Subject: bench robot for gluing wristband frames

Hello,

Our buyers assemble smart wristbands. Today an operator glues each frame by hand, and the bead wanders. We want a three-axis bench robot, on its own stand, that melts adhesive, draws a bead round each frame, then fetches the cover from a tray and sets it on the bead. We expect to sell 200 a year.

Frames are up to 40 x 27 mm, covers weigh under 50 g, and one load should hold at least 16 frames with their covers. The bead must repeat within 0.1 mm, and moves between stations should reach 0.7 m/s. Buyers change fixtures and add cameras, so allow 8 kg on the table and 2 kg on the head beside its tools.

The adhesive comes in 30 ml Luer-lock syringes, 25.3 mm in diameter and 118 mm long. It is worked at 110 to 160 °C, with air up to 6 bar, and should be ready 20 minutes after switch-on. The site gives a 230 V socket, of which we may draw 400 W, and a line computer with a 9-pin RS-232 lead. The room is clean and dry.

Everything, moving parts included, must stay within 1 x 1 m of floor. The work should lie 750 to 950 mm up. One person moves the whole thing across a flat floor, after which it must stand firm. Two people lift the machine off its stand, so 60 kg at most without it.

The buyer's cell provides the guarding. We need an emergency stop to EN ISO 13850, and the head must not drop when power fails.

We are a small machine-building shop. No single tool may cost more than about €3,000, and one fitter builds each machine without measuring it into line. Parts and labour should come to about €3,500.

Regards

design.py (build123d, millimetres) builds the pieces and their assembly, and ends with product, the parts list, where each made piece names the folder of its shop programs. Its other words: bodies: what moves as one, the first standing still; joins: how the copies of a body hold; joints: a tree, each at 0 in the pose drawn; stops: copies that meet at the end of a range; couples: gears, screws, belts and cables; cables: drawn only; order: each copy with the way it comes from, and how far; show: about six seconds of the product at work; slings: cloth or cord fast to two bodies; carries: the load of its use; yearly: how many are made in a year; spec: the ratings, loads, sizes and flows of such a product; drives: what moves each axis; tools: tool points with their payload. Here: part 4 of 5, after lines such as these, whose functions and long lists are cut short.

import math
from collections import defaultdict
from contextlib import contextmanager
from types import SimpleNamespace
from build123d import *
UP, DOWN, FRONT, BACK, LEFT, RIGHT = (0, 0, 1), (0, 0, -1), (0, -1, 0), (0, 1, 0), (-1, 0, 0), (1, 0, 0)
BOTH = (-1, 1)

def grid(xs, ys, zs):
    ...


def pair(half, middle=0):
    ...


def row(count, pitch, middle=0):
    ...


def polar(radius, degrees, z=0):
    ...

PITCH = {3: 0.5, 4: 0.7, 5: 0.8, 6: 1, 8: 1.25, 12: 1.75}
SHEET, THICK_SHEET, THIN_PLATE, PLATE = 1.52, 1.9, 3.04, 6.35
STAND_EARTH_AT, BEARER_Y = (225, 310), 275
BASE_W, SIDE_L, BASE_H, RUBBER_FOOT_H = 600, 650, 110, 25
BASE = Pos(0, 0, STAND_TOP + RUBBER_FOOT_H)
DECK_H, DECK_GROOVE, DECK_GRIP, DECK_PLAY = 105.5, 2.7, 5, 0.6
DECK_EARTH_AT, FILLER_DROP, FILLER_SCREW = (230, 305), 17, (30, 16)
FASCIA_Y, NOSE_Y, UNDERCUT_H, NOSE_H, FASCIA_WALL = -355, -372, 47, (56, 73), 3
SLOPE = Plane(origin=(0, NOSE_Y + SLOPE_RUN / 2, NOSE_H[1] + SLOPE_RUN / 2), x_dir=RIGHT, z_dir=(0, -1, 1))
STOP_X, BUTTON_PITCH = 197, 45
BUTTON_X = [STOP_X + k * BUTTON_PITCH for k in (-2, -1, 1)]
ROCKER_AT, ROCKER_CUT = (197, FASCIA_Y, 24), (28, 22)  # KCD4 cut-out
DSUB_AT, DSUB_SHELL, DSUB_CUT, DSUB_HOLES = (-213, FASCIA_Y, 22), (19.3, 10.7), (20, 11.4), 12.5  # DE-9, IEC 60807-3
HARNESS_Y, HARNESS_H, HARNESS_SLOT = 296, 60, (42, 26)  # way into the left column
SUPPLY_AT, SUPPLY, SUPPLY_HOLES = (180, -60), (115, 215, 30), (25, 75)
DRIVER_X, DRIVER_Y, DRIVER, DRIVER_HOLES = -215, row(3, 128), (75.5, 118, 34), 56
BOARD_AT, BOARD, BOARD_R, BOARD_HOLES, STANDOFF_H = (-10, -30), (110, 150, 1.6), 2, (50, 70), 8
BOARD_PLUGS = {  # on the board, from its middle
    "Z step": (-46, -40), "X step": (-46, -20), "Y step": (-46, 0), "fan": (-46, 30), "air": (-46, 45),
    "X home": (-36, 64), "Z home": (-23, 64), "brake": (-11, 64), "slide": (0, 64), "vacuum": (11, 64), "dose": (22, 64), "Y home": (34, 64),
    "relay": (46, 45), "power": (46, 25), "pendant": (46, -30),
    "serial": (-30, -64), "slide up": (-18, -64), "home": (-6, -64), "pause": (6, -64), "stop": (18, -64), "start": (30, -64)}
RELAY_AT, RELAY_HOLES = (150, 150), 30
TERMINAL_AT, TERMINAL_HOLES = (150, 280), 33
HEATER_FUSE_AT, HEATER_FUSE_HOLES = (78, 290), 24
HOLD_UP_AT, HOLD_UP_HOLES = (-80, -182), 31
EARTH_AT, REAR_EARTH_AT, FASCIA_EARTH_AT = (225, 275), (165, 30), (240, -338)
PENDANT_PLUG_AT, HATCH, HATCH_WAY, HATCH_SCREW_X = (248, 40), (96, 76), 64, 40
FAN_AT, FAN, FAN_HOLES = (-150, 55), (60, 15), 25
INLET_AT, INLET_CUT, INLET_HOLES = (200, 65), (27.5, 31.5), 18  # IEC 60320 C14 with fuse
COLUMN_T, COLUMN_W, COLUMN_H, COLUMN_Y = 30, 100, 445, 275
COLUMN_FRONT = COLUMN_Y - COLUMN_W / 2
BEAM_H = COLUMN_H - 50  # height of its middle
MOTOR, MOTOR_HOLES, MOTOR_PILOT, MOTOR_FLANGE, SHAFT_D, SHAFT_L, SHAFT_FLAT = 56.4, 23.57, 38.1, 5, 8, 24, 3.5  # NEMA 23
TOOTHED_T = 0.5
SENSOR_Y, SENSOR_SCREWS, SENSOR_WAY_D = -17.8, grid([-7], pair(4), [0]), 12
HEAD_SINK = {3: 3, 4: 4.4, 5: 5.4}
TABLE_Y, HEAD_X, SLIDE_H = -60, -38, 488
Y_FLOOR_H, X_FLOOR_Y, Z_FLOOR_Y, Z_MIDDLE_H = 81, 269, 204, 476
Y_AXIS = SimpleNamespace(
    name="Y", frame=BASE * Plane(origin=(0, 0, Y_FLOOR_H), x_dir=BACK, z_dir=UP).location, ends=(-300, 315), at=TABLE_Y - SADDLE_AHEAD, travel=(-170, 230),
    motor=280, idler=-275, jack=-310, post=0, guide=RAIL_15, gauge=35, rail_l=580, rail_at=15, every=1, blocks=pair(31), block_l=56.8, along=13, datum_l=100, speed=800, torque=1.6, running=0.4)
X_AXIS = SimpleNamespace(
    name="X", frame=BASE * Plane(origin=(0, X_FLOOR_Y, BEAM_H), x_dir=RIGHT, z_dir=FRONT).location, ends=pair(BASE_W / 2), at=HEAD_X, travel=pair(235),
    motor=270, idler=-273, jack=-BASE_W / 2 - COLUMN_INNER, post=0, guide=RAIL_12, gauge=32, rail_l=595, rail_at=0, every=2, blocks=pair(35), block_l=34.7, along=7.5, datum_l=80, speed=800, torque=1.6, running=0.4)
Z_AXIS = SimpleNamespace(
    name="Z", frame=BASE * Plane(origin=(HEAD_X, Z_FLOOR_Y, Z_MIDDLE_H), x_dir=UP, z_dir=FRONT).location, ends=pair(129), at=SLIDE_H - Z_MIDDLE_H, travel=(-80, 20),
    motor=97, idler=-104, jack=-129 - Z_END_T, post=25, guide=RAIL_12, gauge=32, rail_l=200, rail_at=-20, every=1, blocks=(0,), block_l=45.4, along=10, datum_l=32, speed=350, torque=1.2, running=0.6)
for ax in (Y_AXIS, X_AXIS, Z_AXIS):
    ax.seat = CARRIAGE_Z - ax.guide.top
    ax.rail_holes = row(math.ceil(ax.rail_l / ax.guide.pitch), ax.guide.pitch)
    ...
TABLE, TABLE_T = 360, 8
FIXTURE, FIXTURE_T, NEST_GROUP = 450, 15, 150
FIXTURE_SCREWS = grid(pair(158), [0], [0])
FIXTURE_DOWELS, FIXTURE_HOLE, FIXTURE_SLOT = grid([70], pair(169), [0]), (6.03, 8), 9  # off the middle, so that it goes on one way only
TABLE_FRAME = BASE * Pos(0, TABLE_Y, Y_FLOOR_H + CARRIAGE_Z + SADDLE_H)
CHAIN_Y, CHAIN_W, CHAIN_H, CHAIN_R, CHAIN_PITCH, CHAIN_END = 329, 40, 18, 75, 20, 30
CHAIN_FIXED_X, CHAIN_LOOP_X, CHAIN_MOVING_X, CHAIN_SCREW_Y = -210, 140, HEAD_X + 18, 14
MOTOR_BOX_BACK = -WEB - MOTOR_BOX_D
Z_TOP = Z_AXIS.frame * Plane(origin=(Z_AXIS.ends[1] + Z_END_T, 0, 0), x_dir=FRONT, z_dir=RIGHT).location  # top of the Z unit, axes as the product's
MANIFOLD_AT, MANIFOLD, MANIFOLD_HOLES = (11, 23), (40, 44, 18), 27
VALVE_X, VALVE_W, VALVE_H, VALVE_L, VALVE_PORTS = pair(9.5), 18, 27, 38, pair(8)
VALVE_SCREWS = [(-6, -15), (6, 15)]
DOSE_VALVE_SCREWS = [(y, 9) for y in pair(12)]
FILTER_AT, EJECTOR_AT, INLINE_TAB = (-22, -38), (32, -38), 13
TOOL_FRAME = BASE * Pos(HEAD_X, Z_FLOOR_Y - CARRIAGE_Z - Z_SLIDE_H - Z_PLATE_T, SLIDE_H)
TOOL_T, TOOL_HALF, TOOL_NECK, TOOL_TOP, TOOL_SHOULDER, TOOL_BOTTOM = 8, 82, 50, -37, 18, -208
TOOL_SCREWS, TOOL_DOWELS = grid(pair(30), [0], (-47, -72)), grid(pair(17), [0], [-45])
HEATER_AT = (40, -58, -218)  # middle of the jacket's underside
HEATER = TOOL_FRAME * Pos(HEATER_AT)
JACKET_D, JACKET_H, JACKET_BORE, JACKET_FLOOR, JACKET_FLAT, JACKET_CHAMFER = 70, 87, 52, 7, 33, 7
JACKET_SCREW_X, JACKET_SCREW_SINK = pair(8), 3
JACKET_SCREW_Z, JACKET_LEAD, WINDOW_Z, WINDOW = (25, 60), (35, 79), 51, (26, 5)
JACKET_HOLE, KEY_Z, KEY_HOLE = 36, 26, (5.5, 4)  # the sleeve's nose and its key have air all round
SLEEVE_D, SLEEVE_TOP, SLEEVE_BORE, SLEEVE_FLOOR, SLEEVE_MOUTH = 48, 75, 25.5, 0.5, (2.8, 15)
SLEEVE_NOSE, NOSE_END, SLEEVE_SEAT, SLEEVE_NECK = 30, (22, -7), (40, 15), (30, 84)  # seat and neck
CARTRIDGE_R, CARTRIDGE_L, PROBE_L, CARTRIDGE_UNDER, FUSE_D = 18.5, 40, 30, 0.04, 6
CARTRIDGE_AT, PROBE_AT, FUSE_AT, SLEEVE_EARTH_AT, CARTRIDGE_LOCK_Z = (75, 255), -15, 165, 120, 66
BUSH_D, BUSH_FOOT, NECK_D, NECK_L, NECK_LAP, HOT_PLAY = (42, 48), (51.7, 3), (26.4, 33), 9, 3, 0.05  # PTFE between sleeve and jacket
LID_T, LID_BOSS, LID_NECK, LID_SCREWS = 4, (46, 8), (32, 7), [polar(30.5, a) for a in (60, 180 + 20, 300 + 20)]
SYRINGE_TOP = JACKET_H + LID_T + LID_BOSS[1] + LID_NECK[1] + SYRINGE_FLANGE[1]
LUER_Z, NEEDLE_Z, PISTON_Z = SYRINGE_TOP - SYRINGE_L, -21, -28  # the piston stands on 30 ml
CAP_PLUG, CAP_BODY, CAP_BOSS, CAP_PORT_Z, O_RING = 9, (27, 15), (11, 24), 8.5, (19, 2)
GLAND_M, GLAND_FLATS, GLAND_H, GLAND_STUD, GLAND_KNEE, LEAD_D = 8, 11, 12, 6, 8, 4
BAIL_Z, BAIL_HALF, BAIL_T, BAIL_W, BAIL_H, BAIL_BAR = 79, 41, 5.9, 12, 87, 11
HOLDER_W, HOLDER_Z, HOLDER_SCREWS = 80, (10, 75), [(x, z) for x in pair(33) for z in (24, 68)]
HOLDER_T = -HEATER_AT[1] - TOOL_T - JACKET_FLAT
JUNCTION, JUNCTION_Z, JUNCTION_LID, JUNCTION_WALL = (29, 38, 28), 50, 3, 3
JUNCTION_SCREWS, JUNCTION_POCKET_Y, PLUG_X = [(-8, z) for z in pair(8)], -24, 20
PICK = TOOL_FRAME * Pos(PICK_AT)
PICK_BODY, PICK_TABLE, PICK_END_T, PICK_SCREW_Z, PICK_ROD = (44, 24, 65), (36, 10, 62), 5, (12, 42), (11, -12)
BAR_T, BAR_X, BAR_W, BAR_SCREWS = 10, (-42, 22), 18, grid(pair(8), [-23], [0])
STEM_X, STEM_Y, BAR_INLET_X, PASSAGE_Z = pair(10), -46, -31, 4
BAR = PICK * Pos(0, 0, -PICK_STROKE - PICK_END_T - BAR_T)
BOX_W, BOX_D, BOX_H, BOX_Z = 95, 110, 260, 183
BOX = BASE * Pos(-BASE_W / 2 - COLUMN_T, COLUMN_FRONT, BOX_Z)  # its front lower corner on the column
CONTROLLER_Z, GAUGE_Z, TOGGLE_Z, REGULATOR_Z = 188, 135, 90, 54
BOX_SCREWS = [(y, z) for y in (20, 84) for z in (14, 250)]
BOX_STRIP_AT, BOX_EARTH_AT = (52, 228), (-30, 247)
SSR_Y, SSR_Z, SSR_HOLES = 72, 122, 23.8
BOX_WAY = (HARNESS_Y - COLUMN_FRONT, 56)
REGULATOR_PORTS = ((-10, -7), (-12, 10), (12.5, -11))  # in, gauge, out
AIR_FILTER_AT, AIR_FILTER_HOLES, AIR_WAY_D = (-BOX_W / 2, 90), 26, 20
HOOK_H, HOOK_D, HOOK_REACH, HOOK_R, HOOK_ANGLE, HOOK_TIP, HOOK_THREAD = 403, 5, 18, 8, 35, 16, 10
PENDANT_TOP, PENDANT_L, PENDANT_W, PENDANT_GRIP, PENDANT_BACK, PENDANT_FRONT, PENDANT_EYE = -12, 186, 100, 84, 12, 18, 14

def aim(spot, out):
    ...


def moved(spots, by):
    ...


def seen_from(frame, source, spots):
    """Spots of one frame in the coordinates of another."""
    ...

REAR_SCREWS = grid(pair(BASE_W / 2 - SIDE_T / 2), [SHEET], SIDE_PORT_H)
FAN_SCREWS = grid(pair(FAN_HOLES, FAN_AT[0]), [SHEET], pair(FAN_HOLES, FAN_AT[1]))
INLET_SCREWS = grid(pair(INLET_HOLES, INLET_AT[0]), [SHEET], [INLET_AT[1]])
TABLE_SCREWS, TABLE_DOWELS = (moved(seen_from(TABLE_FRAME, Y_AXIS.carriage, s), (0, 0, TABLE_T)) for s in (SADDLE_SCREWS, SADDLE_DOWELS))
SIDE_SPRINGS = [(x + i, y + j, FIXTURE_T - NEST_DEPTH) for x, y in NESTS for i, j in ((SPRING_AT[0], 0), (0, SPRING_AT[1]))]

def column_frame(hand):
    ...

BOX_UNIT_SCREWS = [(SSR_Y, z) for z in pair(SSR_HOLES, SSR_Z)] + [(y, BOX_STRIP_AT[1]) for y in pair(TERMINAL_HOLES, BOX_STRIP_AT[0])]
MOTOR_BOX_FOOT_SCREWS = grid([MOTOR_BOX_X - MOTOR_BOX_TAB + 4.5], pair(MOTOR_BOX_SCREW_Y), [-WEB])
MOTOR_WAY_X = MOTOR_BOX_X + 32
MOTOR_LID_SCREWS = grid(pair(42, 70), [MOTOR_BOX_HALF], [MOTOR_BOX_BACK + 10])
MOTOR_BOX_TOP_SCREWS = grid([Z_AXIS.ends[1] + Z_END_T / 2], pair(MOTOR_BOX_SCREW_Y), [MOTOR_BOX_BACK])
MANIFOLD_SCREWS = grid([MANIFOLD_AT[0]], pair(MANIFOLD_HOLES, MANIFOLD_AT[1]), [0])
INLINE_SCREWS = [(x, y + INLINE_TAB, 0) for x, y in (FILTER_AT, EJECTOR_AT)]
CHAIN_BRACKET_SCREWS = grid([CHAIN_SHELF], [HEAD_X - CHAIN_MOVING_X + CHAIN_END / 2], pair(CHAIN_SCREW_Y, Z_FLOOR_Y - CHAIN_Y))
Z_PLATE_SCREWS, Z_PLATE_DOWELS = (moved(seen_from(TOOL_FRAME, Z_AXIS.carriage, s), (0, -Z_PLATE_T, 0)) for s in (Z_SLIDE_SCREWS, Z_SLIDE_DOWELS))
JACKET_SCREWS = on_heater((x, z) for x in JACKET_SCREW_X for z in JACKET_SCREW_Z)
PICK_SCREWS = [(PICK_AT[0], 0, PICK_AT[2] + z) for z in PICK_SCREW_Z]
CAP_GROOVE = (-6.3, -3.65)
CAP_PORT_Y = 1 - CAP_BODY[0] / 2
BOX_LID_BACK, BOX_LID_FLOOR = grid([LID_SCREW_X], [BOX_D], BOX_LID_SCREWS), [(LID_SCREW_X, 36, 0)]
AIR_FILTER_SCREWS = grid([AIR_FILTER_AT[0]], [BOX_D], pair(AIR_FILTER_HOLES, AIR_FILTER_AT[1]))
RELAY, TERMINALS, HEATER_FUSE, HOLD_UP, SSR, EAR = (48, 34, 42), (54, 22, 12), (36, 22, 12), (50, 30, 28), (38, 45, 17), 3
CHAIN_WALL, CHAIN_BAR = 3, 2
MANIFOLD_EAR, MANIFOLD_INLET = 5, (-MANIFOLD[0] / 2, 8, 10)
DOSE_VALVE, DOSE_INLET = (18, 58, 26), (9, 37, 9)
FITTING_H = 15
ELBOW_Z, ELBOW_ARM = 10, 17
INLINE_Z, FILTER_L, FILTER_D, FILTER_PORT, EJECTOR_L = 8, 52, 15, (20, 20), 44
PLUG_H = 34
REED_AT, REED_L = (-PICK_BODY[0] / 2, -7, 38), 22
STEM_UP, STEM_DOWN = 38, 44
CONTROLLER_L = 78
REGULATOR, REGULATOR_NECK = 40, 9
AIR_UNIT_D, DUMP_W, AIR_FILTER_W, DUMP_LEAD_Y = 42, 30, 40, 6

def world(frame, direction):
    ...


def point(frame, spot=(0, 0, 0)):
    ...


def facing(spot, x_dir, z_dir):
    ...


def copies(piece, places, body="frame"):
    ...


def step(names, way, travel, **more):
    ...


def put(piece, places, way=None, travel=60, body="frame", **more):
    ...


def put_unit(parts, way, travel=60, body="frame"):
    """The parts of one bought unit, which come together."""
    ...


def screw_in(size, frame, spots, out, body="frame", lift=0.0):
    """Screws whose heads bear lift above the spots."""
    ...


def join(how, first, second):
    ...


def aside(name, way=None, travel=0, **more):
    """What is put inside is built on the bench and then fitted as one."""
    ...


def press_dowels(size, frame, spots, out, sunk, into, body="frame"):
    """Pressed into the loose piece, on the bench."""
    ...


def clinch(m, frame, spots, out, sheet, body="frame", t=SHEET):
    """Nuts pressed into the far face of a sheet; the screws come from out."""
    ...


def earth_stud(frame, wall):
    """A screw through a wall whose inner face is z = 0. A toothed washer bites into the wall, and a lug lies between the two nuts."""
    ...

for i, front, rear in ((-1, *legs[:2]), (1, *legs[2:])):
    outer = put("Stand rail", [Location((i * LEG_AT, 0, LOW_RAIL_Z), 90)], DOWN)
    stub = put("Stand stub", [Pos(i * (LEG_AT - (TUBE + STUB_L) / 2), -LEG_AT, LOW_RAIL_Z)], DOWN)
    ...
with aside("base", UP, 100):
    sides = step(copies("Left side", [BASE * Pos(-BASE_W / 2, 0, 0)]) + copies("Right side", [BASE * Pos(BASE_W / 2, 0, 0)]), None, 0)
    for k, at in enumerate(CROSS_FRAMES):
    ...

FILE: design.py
with aside("motor box", BACK, 110):
    clinch(3, Z_AXIS.frame, MOTOR_LID_SCREWS, BACK, put("Motor box", [Z_AXIS.frame], body="carriage"), "carriage")
    put("Motor grommet", [Z_AXIS.frame * facing((MOTOR_WAY_X, 0, MOTOR_BOX_BACK), RIGHT, DOWN)], BACK, 10, "carriage")
screw_in("Button screw M3x6", Z_AXIS.frame, MOTOR_BOX_FOOT_SCREWS, DOWN, "carriage", SHEET)

put("Motor lid", [Z_AXIS.frame], LEFT, 20, "carriage")
screw_in("Button screw M3x6", Z_AXIS.frame, MOTOR_LID_SCREWS, BACK, "carriage", SHEET)
with aside("chain bracket", BACK, 20):
    clinch(3, Z_AXIS.frame, CHAIN_BRACKET_SCREWS, RIGHT, put("Chain bracket", [Z_AXIS.frame], body="carriage"), "carriage")
screw_in("Button screw M3x10", Z_AXIS.frame, MOTOR_BOX_TOP_SCREWS, DOWN, "carriage", SHEET)
CHAIN = BASE * Pos(0, CHAIN_Y, COLUMN_H)
put("Cable chain", [CHAIN], BACK, 60)
screw_in("Button screw M3x6", CHAIN, grid([CHAIN_FIXED_X - CHAIN_END / 2], pair(CHAIN_SCREW_Y), [CHAIN_BAR]), UP)
screw_in("Button screw M3x6", CHAIN, grid([CHAIN_MOVING_X - CHAIN_END / 2], pair(CHAIN_SCREW_Y), [2 * CHAIN_R + CHAIN_BAR]), UP, "carriage")

# Valves, ejector and vacuum filter on top of the Z unit
AIR = Z_TOP * Pos(*MANIFOLD_AT, 0)
put("Manifold", [AIR], UP, 20, "carriage")
screw_in("Cap screw M4x12", Z_TOP, MANIFOLD_SCREWS, UP, "carriage", MANIFOLD_EAR)
VALVES = [AIR * Pos(x, 0, MANIFOLD[2]) for x in VALVE_X]
for valve in VALVES:
    put_unit([(name, valve) for name in ("Valve", "Valve cap", "Valve coil")], UP, 60, "carriage")
    screw_in("Cap screw M3x30", valve, [(x, y, VALVE_H) for x, y in VALVE_SCREWS], UP, "carriage")
    ports = put("Push fitting", [valve * Pos(0, y, VALVE_H) for y in VALVE_PORTS], UP, 10, "carriage")
join("press", put("Stem plug", [VALVES[1] * Pos(0, VALVE_PORTS[1], VALVE_H + FITTING_H)], UP, 15, "carriage"), ports[1:])  # the fitting's collet grips it
DOSE = AIR * Pos(MANIFOLD[0] / 2, 0, 0)
put("Dose valve", [DOSE], RIGHT, 20, "carriage")
screw_in("Cap screw M3x25", DOSE, [(DOSE_VALVE[0], y, z) for y, z in DOSE_VALVE_SCREWS], RIGHT, "carriage")
put("Push fitting", [DOSE * aim((DOSE_VALVE[0], 26, 19), RIGHT)], RIGHT, 10, "carriage")
AIR_IN, DOSE_IN = AIR * aim(MANIFOLD_INLET, LEFT), DOSE * aim(DOSE_INLET, BACK)
put("Push fitting", [AIR_IN], LEFT, 10, "carriage")
put("Push fitting", [DOSE_IN], BACK, 10, "carriage")
put("Vacuum filter", [Z_TOP * Pos(*FILTER_AT, 0)], UP, 20, "carriage")
put("Ejector", [Z_TOP * Pos(*EJECTOR_AT, 0)], UP, 20, "carriage")
screw_in("Button screw M3x8", Z_TOP, INLINE_SCREWS, UP, "carriage", 3)

# ---------------------------------------------------------------- tools
with aside("Z plate", FRONT, 20):
    press_dowels("Dowel 3x12", TOOL_FRAME, TOOL_DOWELS, FRONT, 6.5, put("Z plate", [TOOL_FRAME], body="head"), "head")
screw_in("Cap screw M4x16", TOOL_FRAME, Z_PLATE_SCREWS, FRONT, "head", -HEAD_SINK[4])
with aside("tools", FRONT, 40):
    put("Tool plate", [TOOL_FRAME], body="head")
    HOLDER = TOOL_FRAME * Pos(HEATER_AT[0], -TOOL_T, HEATER_AT[2])
    put("Heater holder", [HOLDER], FRONT, 20, "head")
    screw_in("Cap screw M4x20", HOLDER, [(x, HEAD_SINK[4] - HOLDER_T, z) for x, z in HOLDER_SCREWS], FRONT, "head")
    with aside("heater", FRONT, 60):
        jacket = put("Heater jacket", [HEATER], body="head")
        JACKET_GLAND = HEATER * facing(polar(JACKET_D / 2, *JACKET_LEAD), DOWN, polar(1, JACKET_LEAD[0]))
        put("Elbow gland", [JACKET_GLAND], world(JACKET_GLAND, UP), 10, "head")
        put("Lower insulator", [HEATER], UP, 100, "head")
        with aside("sleeve", UP, 100):
            sleeve = put("Heated sleeve", [HEATER], body="head")
            lug = [polar(CARTRIDGE_R, SLEEVE_EARTH_AT, SLEEVE_TOP)]
            put("Sleeve lug", [HEATER * Pos(lug[0])], UP, 10, "head")
            screw_in("Button screw M3x6", HEATER, lug, UP, "head", 0.8)
            for name, angles, d, length in (("Cartridge heater", CARTRIDGE_AT, 6, CARTRIDGE_L), ("Temperature probe", [PROBE_AT], 4, PROBE_L)):
                put(name, [HEATER * Pos(polar(CARTRIDGE_R, a, SLEEVE_TOP - length)) for a in angles], UP, length + 5, "head")
                for a in angles:
                    screw_in("Set screw M3x4", HEATER, [polar(CARTRIDGE_R + (d - CARTRIDGE_UNDER) / 2, a, CARTRIDGE_LOCK_Z)], polar(1, a), "head", 4)
            join("glue", put("Thermal fuse", [HEATER * Pos(polar(CARTRIDGE_R, FUSE_AT, SLEEVE_TOP - PROBE_L))], UP, PROBE_L + 5, "head"), sleeve)  # bedded in heat-conducting silicone, so that nothing dents its can
        join("glue", screw_in("Set screw M4x12", HEATER, [(0, JACKET_FLAT, KEY_Z)], BACK, "head"), jacket)  # the sleeve's key, with thread locker
        put("Tip block", [HEATER], DOWN, 15, "head")
        put("Upper insulator", [HEATER * Pos(0, 0, SLEEVE_NECK[1])], UP, 20, "head")
        put("Spring washer", [HEATER * Pos(0, 0, SLEEVE_NECK[1] + NECK_L)], UP, 10, "head")
        put("Jacket lid", [HEATER * Pos(0, 0, JACKET_H)], UP, 20, "head")
        screw_in("Button screw M3x10", HEATER, LID_SCREWS, UP, "head", JACKET_H + LID_T)
        SYRINGE = HEATER * Pos(0, 0, SYRINGE_TOP)
        with aside("syringe", UP, 140):
            syringe = put_unit([("Syringe", SYRINGE), ("Piston", SYRINGE * Pos(0, 0, PISTON_Z))], None, body="head")
            join("press", put("Needle", [HEATER], DOWN, 15, "head"), syringe[:1])
        with aside("air cap", UP, 20):
            put("Air cap", [SYRINGE], body="head")
            put("O-ring", [SYRINGE * Pos(0, 0, sum(CAP_GROOVE) / 2)], DOWN, 10, "head")
            ELBOW = SYRINGE * facing((0, CAP_PORT_Y, CAP_PORT_Z), (1, 0, 1), FRONT)
            put("Elbow", [ELBOW], FRONT, 10, "head")
        put("Bail", [HEATER * Pos(0, 0, BAIL_Z)], UP, 70, "bail")
        for side in BOTH:
            put("Bail screw", [HEATER * aim((side * JACKET_D / 2, 0, BAIL_Z), (side, 0, 0))], (side, 0, 0), 20, "head")
        put("Thumb screw", [SYRINGE * Pos(0, 0, CAP_BOSS[1])], UP, 40, "thumb screw")
    screw_in("Cap screw M4x30", TOOL_FRAME, JACKET_SCREWS, BACK, "head", -JACKET_SCREW_SINK)
    JUNCTION_AT = HOLDER * Pos(HOLDER_W / 2, 0, JUNCTION_Z)
    HEATER_PLUG = JUNCTION_AT * Pos(PLUG_X, JUNCTION_POCKET_Y, JUNCTION[2] / 2)
    with aside("junction box", RIGHT, 30):
        put("Junction box", [JUNCTION_AT], body="head")
        put("Heater plug", [HEATER_PLUG], UP, 12, "head")
        put("Plug nut", [HEATER_PLUG * Pos(0, 0, -JUNCTION_WALL - 2.5)], body="head", path=[[0, 0, -6], [30, 0, 0]])
        BOX_GLAND = HEATER_PLUG * aim((0, 0, -JUNCTION[2]), DOWN)
        put("Lead gland", [BOX_GLAND], DOWN, 10, "head")
    put("Junction lid", [JUNCTION_AT * Pos(JUNCTION[0], 0, 0)], RIGHT, 10, "head")
    screw_in("Cap screw M3x40", JUNCTION_AT, [(JUNCTION[0] + JUNCTION_LID, y, z) for y, z in JUNCTION_SCREWS], RIGHT, "head")
    with aside("pick-up", FRONT, 80):
        slide = step(copies("Slide body", [PICK], "head") + copies("Slide table", [PICK], "pick-up"), None, 0)
        join("clamp", put("Reed switch", [PICK * Pos(REED_AT)], UP, 35, "head"), slide[:1])
        put("Throttle", [PICK * Pos(x, PICK_ROD[1], PICK_BODY[2]) for x in pair(PICK_ROD[0])], UP, 10, "head")
        with aside("suction bar", DOWN, 50):
            bar = put("Suction bar", [BAR], body="pick-up")
            for end, out in zip(BAR_X, (LEFT, RIGHT)):
                join("glue", screw_in("Set screw M4x5", BAR, [(end, STEM_Y, PASSAGE_Z)], out, "pick-up"), bar)  # thread sealant
            put("Push fitting", [BAR * Pos(BAR_INLET_X, STEM_Y, BAR_T)], UP, 10, "pick-up")
            stems = put("Suction stem", [BAR * Pos(x, STEM_Y, 0) for x in STEM_X], DOWN, 45, "pick-up")
            join("glue", stems, bar)  # thread sealant
            put("Thin nut M8", [BAR * Pos(x, STEM_Y, BAR_T) for x in STEM_X], UP, 35, "pick-up")
            join("press", put("Suction pad", [BAR * Pos(x, STEM_Y, -STEM_DOWN) for x in STEM_X], DOWN, 10, "pick-up"), stems)
        screw_in("Cap screw M4x14", BAR, BAR_SCREWS, DOWN, "pick-up")
    screw_in("Cap screw M4x14", TOOL_FRAME, PICK_SCREWS, BACK, "head")
screw_in("Sunk screw M5x16", TOOL_FRAME, TOOL_SCREWS, FRONT, "head", TOOL_T)

# ---------------------------------------------------------------- table, control box and pendant
with aside("table plate", UP, 20):
    press_dowels("Dowel 6x14", TABLE_FRAME, moved(FIXTURE_DOWELS, (0, 0, TABLE_T)), UP, TABLE_T, put("Table plate", [TABLE_FRAME], body="table"), "table")
screw_in("Sunk screw M5x16", TABLE_FRAME, TABLE_SCREWS, UP, "table")
with aside("fixture", UP, 20):
    fixture = put("Fixture", [TABLE_FRAME * Pos(0, 0, TABLE_T)], body="table")
    join("press", put("Side spring", [TABLE_FRAME * Pos(0, 0, TABLE_T) * Pos(s) for s in SIDE_SPRINGS], UP, 18, "table"), fixture)
put("Washer M6", [TABLE_FRAME * Pos(s) for s in moved(FIXTURE_SCREWS, (0, 0, TABLE_T + FIXTURE_T))], UP, 10, "table")
screw_in("Button screw M6x25", TABLE_FRAME, FIXTURE_SCREWS, UP, "table", TABLE_T + FIXTURE_T + 1.6)


def on_panel(z):
    return BOX * facing((-BOX_W / 2, 0, z), RIGHT, FRONT)


with aside("control box", LEFT, 30):
    box = put("Control box", [BOX])
    clinch(3, BOX, AIR_FILTER_SCREWS, BACK, box)
    earth_stud(BOX * aim((BOX_EARTH_AT[0], BOX_D - SHEET, BOX_EARTH_AT[1]), FRONT), SHEET)
    controller = put("Temperature controller", [on_panel(CONTROLLER_Z)], FRONT, CONTROLLER_L + 5)
    join("clamp", put("Controller clip", [on_panel(CONTROLLER_Z) * Pos(0, 0, -SHEET)], path=[[0, CONTROLLER_L + 2, 0], [-80, 0, 0]]), controller)
    put_unit([("Gauge", on_panel(GAUGE_Z)), ("Gauge dial", on_panel(GAUGE_Z) * Pos(0, 0, 1))], FRONT, 45)
    put("Gauge nut", [on_panel(GAUGE_Z) * Pos(0, 0, -SHEET - 5)], path=[[0, 40, 0], [-80, 0, 0]])
    put("Heater switch", [on_panel(TOGGLE_Z) * Pos(0, 0, -SHEET)], BACK, 25)
    put("Switch nut", [on_panel(TOGGLE_Z)], FRONT, 20)
    step(copies("Regulator", [on_panel(REGULATOR_Z)]) + copies("Regulator knob", [on_panel(REGULATOR_Z) * Pos(0, 0, REGULATOR_NECK)]), None, 0, path=[[0, 45, 0], [-80, 0, 0]])
    put("Regulator nut", [on_panel(REGULATOR_Z)], FRONT, 45)
    AIR_UNIT = BOX * facing((AIR_FILTER_AT[0], BOX_D, AIR_FILTER_AT[1]), LEFT, BACK)
    put_unit([("Dump valve", AIR_UNIT), ("Air filter", AIR_UNIT)], BACK, 10)
    screw_in("Button screw M3x6", BOX, AIR_FILTER_SCREWS, BACK, lift=2)
screw_in("Button screw M4x6", BOX, [(-SHEET, y, z) for y, z in BOX_SCREWS], LEFT)
put("Box grommet", [BOX * facing((-SHEET, *BOX_WAY), FRONT, LEFT)], LEFT, 110)
put("Solid-state relay", [BOX * facing((-SHEET, SSR_Y, SSR_Z), UP, LEFT)], LEFT, 110)
put("Terminal strip", [BOX * facing((-SHEET, *BOX_STRIP_AT), FRONT, LEFT)], LEFT, 110)
screw_in("Button screw M4x10", BOX, [(-SHEET - EAR, y, z) for y, z in BOX_UNIT_SCREWS], LEFT)
with aside("control box lid", LEFT, 30):
    lid = put("Control box lid", [BOX])
    clinch(3, BOX, BOX_LID_BACK, BACK, lid, t=2 * SHEET)
    clinch(3, BOX, BOX_LID_FLOOR, DOWN, lid, t=2 * SHEET)
screw_in("Button screw M3x6", BOX, BOX_LID_BACK, BACK)
screw_in("Button screw M3x6", BOX, BOX_LID_FLOOR, DOWN)
HOOK = column_frame(1) * Pos(COLUMN_T, 0, HOOK_H)
hook = put("Pendant hook", [HOOK], RIGHT, 15)
join("glue", hook, ["Right column-1"])  # thread locker keeps its tip up
PENDANT = HOOK * facing((0, 0, (HOOK_D - PENDANT_EYE) / 2), BACK, RIGHT)
shell = PENDANT * Pos(0, 0, PENDANT_BACK)
keys = shell * Pos(0, 0, PENDANT_FRONT - 1.5)
pendant = [name for piece, at in (("Pendant back", PENDANT), ("Pendant front", shell), ("Pendant screen", keys), ("Pendant keypad", keys)) for name in copies(piece, [at])]
step(pendant, None, 0, path=[[0, 0, 4.5], [13, 0, 1.8], [6.5, 0, 2.7], [25, 0, 17.5]])
join("rests", pendant[:1], hook)

# ---------------------------------------------------------------- the harness is drawn in and plugged with the base open from above; then it is tied, and the base is closed
TIES = {  # body, place from the base's underside, and the way that the bundle runs
    "right upper": ("carriage", (159, 191, 529), (8, -27, -31)), "right lower": ("carriage", (149, 140, 480), (-7, -35, -15)),
    "left upper": ("head", (-172, 120, 525), (-1, -8, -38)), "left lower": ("head", (-141, 108, 450), (28, -3, -24))}
TIES = {name: (body, BASE * facing(spot, Vector(run).cross(Vector(BACK)), run)) for name, (body, spot, run) in TIES.items()}
for body, at in TIES.values():
    put("Cable tie", [at], body=body, in_place="tied")
DECK_STUDS = [BASE * aim((hand * DECK_EARTH_AT[0], DECK_EARTH_AT[1], DECK_H + THICK_SHEET), DOWN) for hand in BOTH]
for hand, at in zip(BOTH, DECK_STUDS):
    with aside(f"deck {hand}", BACK, SIDE_L + 10):
        deck = put("Deck", [BASE * Location((0, 0, DECK_H + THICK_SHEET / 2), (0, 180 * (hand < 0), 0))])
        join("press", put("Clinch stud M4x12", [at], UP, 15), deck)
        for name, z in (("Toothed washer", 0), ("Earth lug", TOOTHED_T), ("Nut M4", TOOTHED_T + 0.8)):
            put(name, [at * Pos(0, 0, THICK_SHEET + z)], DOWN, 12)
REAR = BASE * Pos(0, SIDE_L / 2, 0)
PENDANT_PLUG = REAR * aim((PENDANT_PLUG_AT[0], SHEET, PENDANT_PLUG_AT[1]), BACK)
with aside("rear panel", BACK, 50):
    clinch(3, REAR, INLET_SCREWS, BACK, put("Rear panel", [REAR]))
    earth_stud(REAR * aim((REAR_EARTH_AT[0], 0, REAR_EARTH_AT[1]), FRONT), SHEET)
    put("Fan", [REAR * facing((FAN_AT[0], 0, FAN_AT[1]), RIGHT, FRONT)], FRONT, 10)
    screw_in("Button screw M4x10", REAR, FAN_SCREWS, BACK)
    put("Mains inlet", [REAR * facing((INLET_AT[0], SHEET, INLET_AT[1]), LEFT, BACK)], BACK, 30)
    screw_in("Button screw M3x6", REAR, INLET_SCREWS, BACK, lift=3)
    put("Pendant plug", [PENDANT_PLUG], BACK, 12)
    put("Plug nut", [PENDANT_PLUG * Pos(0, 0, -SHEET - 2.5)], FRONT, 10)
screw_in("Button screw M5x10", REAR, REAR_SCREWS, BACK)


# ================================================================ cables and tubes; their places count from the base's underside
# Supply rails
#   230 V, 1.8 A: inlet with its 5 A fuse, both poles of the rocker, terminal strip, power supply. It does not leave the base. Earth goes to a stud
#     in the floor, and from there to studs in the rear panel, both decks, the fascia, the stand and the control box, and to the heated sleeve.
#   24 V, 14.6 A: power supply to the motion board (2 A), to the stop relay's contacts (9 A) and, through a 5 A fuse, to the control box (3.6 A).
#   24 V behind the stop: both contacts of the stop button, in series, feed a latch on the board. It drops with them or under 21 V, and the home button sets it again.
#     It feeds the brake, the dose valve and the dump valve, which fall at once: Z is held, and syringe and pick-up are vented.
#     It also feeds the relay's coil, which falls 0.3 s later, when the axes have been braked.
#   5 V, 1 A and 3.3 V, 0.3 A: made on the motion board, for its logic, the transistors' gates, the drivers' inputs and the pendant.
# Loads and inputs
#   Y, X and Z motor, 3 A a phase: one DM542 each (4.2 A peak), 4 x 0.75 mm2. The drivers take 24 V from the relay, 2 x 1 mm2, and step and direction from the board.
#     Z's takes it through the hold-up module, which keeps its torque for 50 ms after the mains is lost; the brake bites in 25.
#   Brake, slide valve, vacuum valve and dose valve: one transistor output each, 2 x 0.25 mm2. Dump valve: the latch, 2 x 0.25 mm2. Fan: the board's 24 V.
#     The slide and vacuum valves live ahead of the stop, so that it starts no stroke.
#   X, Y and Z home sensor: one input each, 3 x 0.14 mm2. Start, pause, home, stop and the slide's reed switch: one input each, 2 x 0.25 mm2. The motors have no encoders.
#   Heater, 2 x 40 W at 24 V: toggle, solid-state relay, thermal fuse. Its lead has 2 x 0.5 mm2 and the PT100 pair in a screen, which earths the sleeve: five poles.
#   Pendant and D-sub: the board's two RS-232 ports.
# Air: filter and line regulator at 0.6 MPa, dump valve; then the manifold, and the panel's regulator for the dose valve.
TIGHTEST = 3.55  # bend radius, in diameters
JACKET, GREY, CLEAR_TUBE, BLUE_TUBE = "black rubber", "grey plastic", "#e4e8ee plastic", "#3f6fd8 plastic"
LIVE, NEUTRAL, EARTH = "brown plastic", "blue plastic", "#9cc030 plastic"
CABLES = []


def laid(body, *corners):
    """Straight runs with a bend at each corner; a fourth number is that bend's radius."""
    return [(body, Vector(c[:3]), c[3] if len(c) > 3 else 0) for c in corners]


def hung(body, *spots):
    """A free arch through the spots."""
    return [(body, Vector(s), None) for s in spots]


def tied(name, x, y):
    """Through a cable tie, at this place in its eye."""
    body, at = TIES[name]
    return [(body, Vector(*on_base(at, (x, y, 0))), Vector(world(at, UP)))]


def cable(d, finish, way):
    through = []
    for k, (body, spot, radius) in enumerate(way):
        come = (spot - way[k - 1][1]).normalized() if k else None
        go = (way[k + 1][1] - spot).normalized() if k + 1 < len(way) else None
        if come is None or go is None:
            marks = [(spot, go if come is None else come)]
        elif isinstance(radius, Vector):
            marks = [(spot, radius)]
        elif radius is None or come.get_angle(go) < 0.1:
            marks = [(spot, (come + go).normalized())]
        else:
            half = math.radians(come.get_angle(go)) / 2
            radius = radius or TIGHTEST * d
            crown = spot + (go - come).normalized() * radius * (1 / math.cos(half) - 1)
            marks = [(spot - come * radius * math.tan(half), come), (crown, (come + go).normalized()), (spot + go * radius * math.tan(half), go)]
        for place, heading in marks:
            if not through or math.dist(through[-1][1], point(BASE, place)) > 0.5:
                through.append([body, point(BASE, place), [round(v, 4) for v in heading]])
    CABLES.append({"d": d, "finish": finish, "through": through})


def on_base(frame, *spots):
    return seen_from(BASE, frame, spots)


def from_board(plug, height=33):
    x, y = (a + b for a, b in zip(BOARD_AT, BOARD_PLUGS[plug]))
    return x, y, laid("frame", (x, y, THIN_PLATE + STANDOFF_H + BOARD[2] + 1), (x, y, height))


def up_the_column(x, across, tier, height):
    """Along the back of the base, through the left side and up the column."""
    y, h = HARNESS_Y + across, HARNESS_H + tier
    return laid("frame", (x, y, 20 + tier), (-215, y, 20 + tier), (-255, y, h), (SHAFT_X + tier, y, h), (SHAFT_X + tier, y, height))


def through_the_chain(across, tier):
    """From the top of the column through the beam's duct and the tray, and along the chain to its moving end."""
    h, y, lower, upper, far = BEAM_H - 1.45 * across, CHAIN_Y + across, COLUMN_H + CHAIN_H / 2 + tier, CHAIN_TOP - tier, CHAIN_LOOP_X + CHAIN_R - tier
    fixed = laid("frame", (SHAFT_X, DUCT_Y[1], h - 50), (SHAFT_X, DUCT_Y[1], h), (-272 - tier, DUCT_Y[1], h), (-272 - tier, y, h), (-272 - tier, y, lower), (CHAIN_LOOP_X - 60, y, lower), (far, y, lower, CHAIN_R - tier))
    return y, upper, fixed + laid("carriage", (far, y, upper, CHAIN_R - tier), (CHAIN_LOOP_X - 60, y, upper))


def to_sensor(ax, body):
    x, y, _ = ax.sensor_lead
    return laid(body, *on_base(ax.frame, (x - 8.7, y, -18), (x + 3, y, 2.2), (ax.sensor[0] - 11, y, 2.2)))


SHAFT_X, DUCT_Y, CHAIN_TOP = -BASE_W / 2 - 17, (282, 291), COLUMN_H + 2 * CHAIN_R + CHAIN_H / 2  # all
SUPPLY_END, SUPPLY_WAYS, STRIP_WAYS, RELAY_WAYS = SUPPLY_AT[1] + 102, row(9, 9.5, SUPPLY_AT[0]), row(6, 8.8, TERMINAL_AT[0]), row(4, 11.7, RELAY_AT[0])
INLET_BACK, ROCKER_BACK, DRIVER_PLUG, RELAY_TOP = SIDE_L / 2 + SHEET - 22, FASCIA_Y + 20, DRIVER_X + DRIVER[0] / 2 + 10, THIN_PLATE + RELAY[2] + 2

# Mains: live and neutral each take one row of the rocker's tabs; each core comes to the rear screw of its way on the strip, and leaves from the front one
ROCKER_IN, ROCKER_OUT = (ROCKER_AT[0] + 7 * side for side in (1, -1))
for k, (finish, side) in enumerate(((LIVE, 1), (NEUTRAL, -1))):
    x, pole, way = 255 - 3.5 * k, ROCKER_AT[2] - 5 * side, STRIP_WAYS[4 - 2 * k]
    cable(2.5, finish, laid("frame", (INLET_AT[0] + 7 * side, INLET_BACK, 67), (INLET_AT[0] + 7 * side, 274 - 3.5 * k, 67), (x, 274 - 3.5 * k, 67), (x, -280 + 4 * k, 67), (x, -280 + 4 * k, pole), (ROCKER_IN, -280 + 4 * k, pole), (ROCKER_IN, ROCKER_BACK, pole)))
    x -= 7
    cable(2.5, finish, laid("frame", (ROCKER_OUT, ROCKER_BACK, pole), (ROCKER_OUT, -270 + 4 * k, pole), (x, -270 + 4 * k, pole), (x, -270 + 4 * k, 63), (x, 256 - 3.5 * k, 63), (way, 256 - 3.5 * k, 63),
                            (way, 300, 63), (way, 300, 16), (way, TERMINAL_AT[1] + 4, 16)))
    cable(2.5, finish, laid("frame", (way, TERMINAL_AT[1] - 4, 16), (way, 200 - 4 * k, 16), (SUPPLY_WAYS[8 - k], 200 - 4 * k, 20), (SUPPLY_WAYS[8 - k], SUPPLY_END, 20)))
cable(2.5, EARTH, laid("frame", (INLET_AT[0], INLET_BACK, 72), (INLET_AT[0], 290, 72), (INLET_AT[0], 290, 7), (EARTH_AT[0] - 4, EARTH_AT[1] + 2, 7)))
cable(2.5, EARTH, laid("frame", (EARTH_AT[0], EARTH_AT[1] - 4.5, 7), (EARTH_AT[0], 100, 7), (SUPPLY_WAYS[6], 75, 20), (SUPPLY_WAYS[6], SUPPLY_END, 20)))
cable(2.5, EARTH, laid("frame", (EARTH_AT[0] + 2, EARTH_AT[1] + 4, 7), (EARTH_AT[0] + 2, 300, 7), (STRIP_WAYS[1], 304, 16), (STRIP_WAYS[1], TERMINAL_AT[1] + 4, 16)))
EARTH_X, EARTH_Y = EARTH_AT
cable(2.5, EARTH, laid("frame", (EARTH_X - 3, EARTH_Y + 3.5, 7), (188, 321, 7), (REAR_EARTH_AT[0], 321, 7), (REAR_EARTH_AT[0], 321, REAR_EARTH_AT[1] - 4.5)))
cable(2.5, EARTH, laid("frame", (EARTH_X + 4.5, EARTH_Y, 7), (250, EARTH_Y, 7), (250, -290, 7), (FASCIA_EARTH_AT[0], FASCIA_EARTH_AT[1] + 4.5, 7)))
cable(2.5, EARTH, laid("frame", (EARTH_X + 4.5, EARTH_Y, -1.5), (245, EARTH_Y, -1.5), (245, STAND_EARTH_AT[1], 3.6 - RUBBER_FOOT_H), (STAND_EARTH_AT[0] + 4.5, STAND_EARTH_AT[1], 3.6 - RUBBER_FOOT_H)))
DECK_LUG_H, (DECK_X, DECK_Y) = DECK_H - TOOTHED_T - 1.3, DECK_EARTH_AT
cable(2.5, EARTH, laid("frame", (REAR_EARTH_AT[0], 321, REAR_EARTH_AT[1] + 4.5), (REAR_EARTH_AT[0], 321, 80), (REAR_EARTH_AT[0], DECK_Y, DECK_LUG_H), (DECK_X - 4.5, DECK_Y, DECK_LUG_H)))
cable(2.5, EARTH, laid("frame", (REAR_EARTH_AT[0] - 4.5, 321, REAR_EARTH_AT[1]), (-90, 321, REAR_EARTH_AT[1]), (-90, 321, 80), (-90, DECK_Y, DECK_LUG_H), (4.5 - DECK_X, DECK_Y, DECK_LUG_H)))

# 24 V and earth for the heater, through its fuse
FUSE_WAYS, FUSE_Y = row(3, 11.6, HEATER_FUSE_AT[0]), HEATER_FUSE_AT[1] - 4
cable(4, "red plastic", laid("frame", (SUPPLY_WAYS[2], SUPPLY_END, 21), (SUPPLY_WAYS[2], 90, 17), (FUSE_WAYS[1], 90, 17), (FUSE_WAYS[1], FUSE_Y, 17)))
cable(2.5, EARTH, laid("frame", (STRIP_WAYS[1], TERMINAL_AT[1] - 4, 16), (STRIP_WAYS[1], 255, 16), (FUSE_WAYS[2], 255, 16), (FUSE_WAYS[2], FUSE_Y, 16)))
BOX_WALL, BOX_STRIP_H, BOX_WAYS = -BASE_W / 2 - COLUMN_T - SHEET, BOX_Z + BOX_STRIP_AT[1], row(6, 8.8, COLUMN_FRONT + BOX_STRIP_AT[0])
BOX_TERMINAL = BOX_WALL - TERMINALS[2] - 2.5
BOX_X, TOGGLE_BACK = -BASE_W / 2 - COLUMN_T - BOX_W / 2, COLUMN_FRONT + SHEET + 15
cable(6, GREY, laid("frame", (FUSE_WAYS[0], FUSE_Y, 18), (FUSE_WAYS[0], 236, 18), (-60, 236, 16.5)) + up_the_column(-60, 7, -3.5, 250)
      + laid("frame", (BOX_X, HARNESS_Y + 7, 250), (BOX_X, HARNESS_Y + 7, 300), (BOX_X, 324, 340), *((x, y, BOX_STRIP_H + 5) for x, y in ((BOX_X, 324), (BOX_X, BOX_WAYS[3]), (BOX_TERMINAL - 4, BOX_WAYS[3])))))

# 24 V, signals and motors in the base
cable(5, "red plastic", laid("frame", (SUPPLY_WAYS[1], SUPPLY_END, 22), (SUPPLY_WAYS[1], 75, 22), (RELAY_WAYS[2], 110, RELAY_TOP), (RELAY_WAYS[2], RELAY_AT[1] - 6, RELAY_TOP)))
x, y, plug = from_board("power", 40)
cable(4, "red plastic", plug + laid("frame", (90, y, 40), (90, 68, 21), (SUPPLY_WAYS[0], 68, 21), (SUPPLY_WAYS[0], SUPPLY_END, 21)))
x, y, plug = from_board("relay", RELAY_TOP - 1)
cable(3, GREY, plug + laid("frame", (70, y, RELAY_TOP - 1), (70, 190, RELAY_TOP - 1), (RELAY_WAYS[0], 190, RELAY_TOP - 1), (RELAY_WAYS[0], RELAY_AT[1] + 6, RELAY_TOP - 1)))
for k, (name, at) in enumerate(zip("ZXY", DRIVER_Y)):
    way, lane = RELAY_WAYS[1] + 4 * (k - 1), -84 - 5 * k
    feed = laid("frame", (way, RELAY_AT[1] - 6, RELAY_TOP), (way, 90 + 5 * k, RELAY_TOP), (lane, 90 + 5 * k, RELAY_TOP))
    if name == "Z":
        (out, inlet), y, h = row(2, 24.4, HOLD_UP_AT[0]), HOLD_UP_AT[1] + 6, THIN_PLATE + HOLD_UP[2] + 2
        cable(4, "red plastic", feed + laid("frame", (lane, -115, RELAY_TOP), (inlet, y + 20, h), (inlet, y, h)))
        feed = laid("frame", (out, y, h), (out, y + 16, h), (out, at + 19, 18), (-140, at + 19, 28))
    else:
        feed += laid("frame", (lane, at + 19, 28))
    cable(4, "red plastic", feed + laid("frame", (DRIVER_PLUG, at + 19, 28)))
    x, y, plug = from_board(f"{name} step", 38)
    if name == "X":
        cable(4, GREY, plug + laid("frame", (-104, y, 38), (-140, at - 27, 28), (DRIVER_PLUG, at - 27, 28)))
    else:
        cable(4, GREY, plug + laid("frame", (-106, y, 38), (-106, at - 27, 28), (DRIVER_PLUG, at - 27, 28)))
    motor = laid("frame", (DRIVER_PLUG, at + 35, 24), (-124 - 8 * k, at + 35, 24), (-124 - 8 * k, at + 85, 16.5))
    if name == "Y":
        cable(6, JACKET, motor + laid("frame", (-140, 262, 10), (-80, 262, 10), (-55, Y_AXIS.motor - 12, 24), (-MOTOR / 2, Y_AXIS.motor - 12, 24)))
    elif name == "X":
        cable(6, JACKET, motor + up_the_column(-132, -7, -3.5, 280) + laid("frame", (SHAFT_X, DUCT_Y[0], 340), (SHAFT_X, DUCT_Y[0], BEAM_H + 6), (-200, DUCT_Y[0], BEAM_H + 6), (150, 290, BEAM_H + 6), (X_AXIS.motor - MOTOR / 2, 290, BEAM_H + 6)))
    else:
        y, h, chain = through_the_chain(13, 0)
        cable(6, JACKET, motor + up_the_column(-124, 0, -3.5, 280) + chain + laid("carriage", (-95, y, h), (-95, y, 519), (HEAD_X - 6, y, 519), (HEAD_X - 6, 250, 519), (HEAD_X - 6, 250, Z_MIDDLE_H + Z_AXIS.motor - MOTOR / 2)))
x, y, plug = from_board("fan")
cable(2.5, JACKET, plug + laid("frame", (-76, y, 33), (-76, 255, 33), (FAN_AT[0] + 18, 280, 29), (FAN_AT[0] + 18, SIDE_L / 2 - FAN[1], 29)))
x, y, plug = from_board("air", 40)
(end_x, end_y, end_h), = on_base(AIR_UNIT, (0, DUMP_LEAD_Y, 0))

cable(2.5, JACKET, plug + laid("frame", (-80, y, 40), (-80, 110, 40), (-80, 190, 19)) + up_the_column(-80, 12, -1, 254)
      + laid("frame", (-346, HARNESS_Y + 12, 254), (-346, HARNESS_Y + 12, end_h), (end_x, 318, end_h), (end_x, end_y, end_h)))
x, y, plug = from_board("Y home", 63)
cable(2.5, GREY, plug + laid("frame", (-SENSOR_Y, 120, 63)) + to_sensor(Y_AXIS, "frame"))
x, y, plug = from_board("pendant", 40)
inner, outer = on_base(PENDANT_PLUG, (0, 0, -7), (0, 0, PLUG_H))
cable(4, GREY, plug + laid("frame", (235, y, 42), (235, 70, 42), (235, 140, 24), (inner[0], 262, 24), (inner[0], 295, inner[2]), inner))
coil = moved([polar(20, 90 + 40 * k, -1.25 * k) for k in range(73)], (277, 345, 215))  # the pendant's coiled lead, a metre long
cable(4, JACKET, laid("frame", (340, COLUMN_Y + PENDANT_GRIP / 2, 222), (340, 345, 222)) + hung("frame", (303, 360, 218), *coil) + hung("frame", (267, 365, 123)) + laid("frame", (outer[0], 366, 120), (outer[0], 380, 80), (outer[0], 380, outer[2]), outer))
x, y, plug = from_board("serial")
cable(3, GREY, plug + laid("frame", (x, -215, 30), (DSUB_AT[0], -215, DSUB_AT[2]), (DSUB_AT[0], FASCIA_Y + 9, DSUB_AT[2])))
for k, (name, at, depth) in enumerate((("home", BUTTON_X[0], 24), ("pause", BUTTON_X[1], 24), ("stop", STOP_X, FASCIA_WALL + 40), ("start", BUTTON_X[2], 24))):
    x, y, plug = from_board(name)
    cable(2.5, GREY, plug + laid("frame", (x, -195 + 4 * k, 33), (at, -195 + 4 * k, 33), *(tuple(SLOPE.from_local_coords((at, 0, -z))) for z in (82, depth))))

# To the beam and the head
for k, name in enumerate(("X home", "Z home", "brake", "slide", "vacuum", "dose")):
    x, y, plug = from_board(name)
    lane = -116 + 4 * k
    way = plug + laid("frame", (x, 58 + 4 * k, 33), (lane, 58 + 4 * k, 33), (lane, 190, 23.5)) + up_the_column(lane, 2.6 * k - 14, 3.5, 280)
    y, h, chain = through_the_chain(-7 - 3.5 * (k // 2), 2 if k % 2 else -2)
    if name == "X home":
        way += laid("frame", (SHAFT_X, DUCT_Y[0], 330), (SHAFT_X, DUCT_Y[0], BEAM_H + SENSOR_Y), (100, DUCT_Y[0], BEAM_H + SENSOR_Y), (150, X_FLOOR_Y + 18, BEAM_H + SENSOR_Y)) + to_sensor(X_AXIS, "frame")
    elif name == "Z home":
        way += chain + laid("carriage", (-80, y, h), (-80, y, 511), (HEAD_X + 11, y, 511), (HEAD_X + 11, 270, 511), (HEAD_X - SENSOR_Y, 245, Z_MIDDLE_H + Z_AXIS.sensor_lead[0] - 8.7)) + to_sensor(Z_AXIS, "carriage")
    elif name == "brake":
        way += chain + laid("carriage", (-84, y, h), (-84, y, 527), (HEAD_X + 2, y, 527), (HEAD_X + 2, 281, 527), (HEAD_X + 2, 281, Z_MIDDLE_H + Z_AXIS.motor - 26))
    else:
        end, = on_base(DOSE, (DOSE_VALVE[0] / 2, 37, 20)) if name == "dose" else on_base(VALVES[k - 3], (0, VALVE_L / 2 + 40, VALVE_H + 12))
        way += chain + laid("carriage", (-62, y, h), (-62, y, end[2]), (end[0], y, end[2]), end)
    cable(2.5, GREY if "home" in name else JACKET, way)

x, y, plug = from_board("slide up")
way = plug + laid("frame", (x, -120, 33), (-92, -120, 33), (-92, 190, 23.5)) + up_the_column(-92, 1.6, 3.5, 280)
y, h, chain = through_the_chain(-7, 5)
reed, = on_base(PICK * Pos(REED_AT), (-0.6, 0, REED_L))
cable(2.5, JACKET, way + chain + laid("carriage", (-70, y, h), (-70, y, 636), (-58, 232, 636))
      + hung("carriage", (-58, 222, 690), (-74, 203, 718), (-104, 186, 712), (-134, 170, 682), (-151, 157, 642), (-163, 142, 589), (-169, 131, 555))
      + tied("left upper", 2.5, 2.5) + hung("head", (-163, 115, 485)) + tied("left lower", 2.5, 2.5) + hung("head", (-112, 118, 429)) + laid("head", (*reed[:2], reed[2] + 15), reed))

# In the control box, and the heater's lead
CONTROLLER_BACK, SSR_TOP = COLUMN_FRONT + CONTROLLER_L, -BASE_W / 2 - COLUMN_T - SHEET - SSR[2]
# The toggle is fed at its middle lug; one outer lug leads to the relay's line terminal, and the controller is fed from there
cable(3, LIVE, laid("frame", (SSR_TOP, 281, 297), (-405, 281, 297), (-405, 324, 335), (-390, 324, 360), (-390, CONTROLLER_BACK, 360)))
cable(3, LIVE, laid("frame", (BOX_X + 4, TOGGLE_BACK, BOX_Z + TOGGLE_Z), (BOX_X + 4, 254, BOX_Z + TOGGLE_Z), (SSR_TOP - 1, 266, 294), (SSR_TOP - 1, 281, 294)))
cable(3, GREY, laid("frame", (-365, CONTROLLER_BACK, 360), (-365, 328, 360), (SSR_TOP - 1, 328, 314), (SSR_TOP - 1, 312, 314)))
to_strip = lambda k, *corners: laid("frame", (BOX_TERMINAL, BOX_WAYS[k], BOX_STRIP_H - 4), (BOX_TERMINAL, BOX_WAYS[k], corners[0][2]), *corners)
cable(2.5, LIVE, to_strip(0, *((BOX_X, y, BOX_Z + TOGGLE_Z) for y in (BOX_WAYS[0], TOGGLE_BACK))))
cable(2.5, LIVE, to_strip(2, (SSR_TOP - 1, 286, 314)))
cable(2.5, NEUTRAL, to_strip(4, (BOX_TERMINAL, 316, 385), (-372, 316, 385), (-372, CONTROLLER_BACK, 385)))
cable(3, GREY, to_strip(5, (BOX_TERMINAL, 322, 374), (-384, 322, 374), (-384, CONTROLLER_BACK, 374)))
lug, = on_base(BOX, (BOX_EARTH_AT[0] + 4.5, BOX_D - SHEET - 3.6, BOX_EARTH_AT[1]))
cable(2.5, EARTH, laid("frame", (BOX_TERMINAL, BOX_WAYS[3], BOX_STRIP_H + 4), (BOX_TERMINAL, BOX_WAYS[3], lug[2]), (-341, *lug[1:]), lug))
y, h, chain = through_the_chain(7, 0)
plug_top, = on_base(HEATER_PLUG, (0, 0, PLUG_H))
cable(5, JACKET, laid("frame", *((x, y, BOX_STRIP_H - 6) for x, y in ((BOX_TERMINAL - 4, BOX_WAYS[2]), (-369, BOX_WAYS[2]), (-369, 314))), (-369, 314, 340), (-369, 290, 300), (-369, 290, 240), (SHAFT_X, 290, 240))
      + chain + laid("carriage", (-74, y, h), (-74, y, 642), (-24, y, 642), (30, 287, 632))
      + hung("carriage", (54, 262, 622), (90, 246, 599), (138, 221, 564)) + tied("right upper", -2.4, 0) + hung("carriage", (158, 172, 503)) + tied("right lower", -2.4, 0) + hung("head", (135, 70, 470), (97, 58, 452), (66, 77, 426), (61, 102, 394))
      + laid("head", (*plug_top[:2], plug_top[2] + 6), plug_top))
(start,), (end,), LEAD_Z = on_base(HEATER_PLUG, (0, 0, -7)), on_base(JACKET_GLAND, (0, 0, GLAND_KNEE)), JACKET_LEAD[1]
loop = math.dist(start[:2], end[:2]) / 2
low = on_base(BOX_GLAND, (0, 0, GLAND_H + 1 + loop))[0][2]
cable(LEAD_D, JACKET, laid("head", start, (*start[:2], low, loop), (*end[:2], low, loop), end))
cable(LEAD_D, JACKET, laid("head", end, *on_base(HEATER, polar(JACKET_BORE / 2 - 1, *JACKET_LEAD))))


def in_the_jacket(finish, turn, r, z, end=SLEEVE_TOP):
    """A glass-sleeved core from the jacket's inlet to its element: the heaters' go round one way, the sensor's the other."""
    way = 1 if turn > JACKET_LEAD[0] else -1
    start = JACKET_LEAD[0] + 5 * way
    ring = [polar(r, a, z) for a in range(start + 22 * way, turn - 22 * way, 28 * way)]
    cable(1.2, finish, laid("head", *on_base(HEATER, polar(JACKET_BORE / 2 - 1, start, min(z, LEAD_Z + 2)), polar(r + 1, start, z), *ring, polar(r, turn, z), polar(r, turn, end))))


for turn in (*CARTRIDGE_AT, FUSE_AT, PROBE_AT):
    for r in pair(0.7, CARTRIDGE_R):
        in_the_jacket("white silicone", turn, r, LEAD_Z + (3 if turn != PROBE_AT else 0.5))
in_the_jacket("#9cc030 silicone", SLEEVE_EARTH_AT - 11, CARTRIDGE_R, LEAD_Z + 1.5, SLEEVE_TOP + 0.6)

# Air: dump valve, regulator and gauge; then the dose valve and the manifold; then the tools
FILTER_OUT, REGULATOR_BACK = (COLUMN_FRONT + BOX_D, BOX_Z + AIR_FILTER_AT[1]), COLUMN_FRONT + SHEET + 44
inlet, gauge, outlet = ((BOX_X + x, REGULATOR_BACK, BOX_Z + REGULATOR_Z + z) for x, z in REGULATOR_PORTS)
cable(4, BLUE_TUBE, laid("frame", (BOX_X - 3, *FILTER_OUT), (BOX_X - 3, 318, FILTER_OUT[1]), (inlet[0], 296, inlet[2]), inlet))
cable(4, BLUE_TUBE, laid("frame", gauge, (gauge[0], 286, gauge[2]), (BOX_X, 286, BOX_Z + GAUGE_Z), (BOX_X, COLUMN_FRONT + 36, BOX_Z + GAUGE_Z)))
y, h, chain = through_the_chain(2, 0)
end, = on_base(DOSE_IN, (0, 0, FITTING_H - 8))
cable(4, BLUE_TUBE, laid("frame", outlet, (outlet[0], HARNESS_Y, outlet[2]), (SHAFT_X + 3, HARNESS_Y, outlet[2])) + chain + laid("carriage", (-66, y, h), (-66, y, 640), (end[0], y, 640), (end[0], 295, end[2]), end))
y, h, chain = through_the_chain(-2.5, 0)
end, = on_base(AIR_IN, (0, 0, FITTING_H - 8))
cable(4, BLUE_TUBE, laid("frame", (BOX_X + 3, *FILTER_OUT), (BOX_X + 3, 308, FILTER_OUT[1]), (BOX_X + 12, 308, 232), (SHAFT_X + 3, 308, 232)) + chain + laid("carriage", (-78, y, h), (-78, y, 636), (-78, *end[1:]), end))


def into(body, fitting, mouth=(0, 0, FITTING_H), out=UP):
    """The last, straight stretch of a tube."""
    return laid(body, *on_base(fitting, Vector(mouth) + Vector(out) * 3, Vector(mouth) - Vector(out) * 8))


for k, (port, rod) in enumerate(zip(VALVE_PORTS, pair(PICK_ROD[0]))):
    arch = hung("carriage", *moved([(-48, 210, 711), (-70, 195, 727), (-104, 180, 720), (-138, 165, 686), (-156, 152, 644), (-168, 136, 589)], (0, 7 * k, 4 * k)))
    eye = (2, -2) if k else (-2, 2)
    tail = tied("left upper", *eye) + hung("head", (-169 + 4 * k, 115 - 4 * k, 483 + k)) + tied("left lower", *eye) + hung("head", (-102 + 20 * k, 114, 435 + 3 * k))
    cable(4, CLEAR_TUBE, into("carriage", VALVES[0] * Pos(0, port, VALVE_H))[::-1] + arch + tail + into("head", PICK * Pos(rod, PICK_ROD[1], PICK_BODY[2])))
EJECTOR, FILTER = Z_TOP * Pos(*EJECTOR_AT, INLINE_Z), Z_TOP * Pos(*FILTER_AT, 0)
cable(4, CLEAR_TUBE, into("carriage", VALVES[1] * Pos(0, VALVE_PORTS[0], VALVE_H))[::-1] + hung("carriage", (-6, 215, 699), (22, 205, 707), (45, 190, 684), (50, 175, 652), (39, 167, 628)) + into("carriage", EJECTOR, (EJECTOR_L / 2, 0, 0), RIGHT))
cable(4, CLEAR_TUBE, into("carriage", EJECTOR, (-EJECTOR_L / 2, 0, 0), LEFT)[1:] + into("carriage", FILTER, (FILTER_L / 2, 0, INLINE_Z), RIGHT)[1:])
pigtail = hung("carriage", (-50, 168, 660), (-68, 172, 690), (-69, 175, 715), (-51, 178, 731), (-32, 176, 716), (-35, 168, 684), (-47, 156, 656), (-72, 146, 636), (-105, 140, 623), (-138, 132, 600), (-165, 124, 562))
cable(4, CLEAR_TUBE, into("carriage", FILTER, (FILTER_PORT[0], 0, FILTER_PORT[1]))[::-1] + pigtail + tied("left upper", -2, -2) + hung("head", (-169, 111, 483)) + tied("left lower", -2, -2) + hung("head", (-117, 92, 415))
      + hung("pick-up", (-106, 84, 365)) + into("pick-up", BAR * Pos(BAR_INLET_X, STEM_Y, BAR_T)))
# Below their lower tie the dose tube and the heater's lead bow forward, with slack for the whole Z stroke
cable(4, CLEAR_TUBE, into("carriage", DOSE * aim((DOSE_VALVE[0], 26, 19), RIGHT))[::-1] + hung("carriage", (56, 249, 623), (92, 240, 600), (140, 216, 566))
      + tied("right upper", 2.9, 0) + hung("carriage", (163, 172, 502)) + tied("right lower", 2.9, 0) + hung("head", (141, 56, 463), (95, 29, 443), (45, 49, 421)) + into("head", ELBOW, (ELBOW_ARM, 0, ELBOW_Z), RIGHT))

# ================================================================ what each piece is
def helix(male, d, start, end, pitch=None):
    return {"male": male, "d": d, "pitch": pitch or PITCH[d], "from": list(start), "to": list(end)}


def tapped(d, spots, way, depth, pitch=None):
    return [helix(False, d, s, Vector(s) + Vector(way) * depth, pitch) for s in spots]


def stud(d, z0, z1, pitch=None):
    return [helix(True, d, (0, 0, z0), (0, 0, z1), pitch)]


def bought(name, finish, material, grams, threads=(), **more):
    return {"bought": name, "finish": finish, "material": material, "grams": grams, **({"threads": list(threads)} if threads else {}), **more}


def made(material, finish, *names):
    return {name: {"folder": name.lower().replace(" ", "_"), "material": material, "finish": finish} for name in names}


ORIGIN = [(0, 0, 0)]
SILVER, WHITE, BLACK, ORANGE = "#dcdde6 anodised aluminium", "#e6e7f0 paint", "#131316 paint", "#ee6a14 plastic"
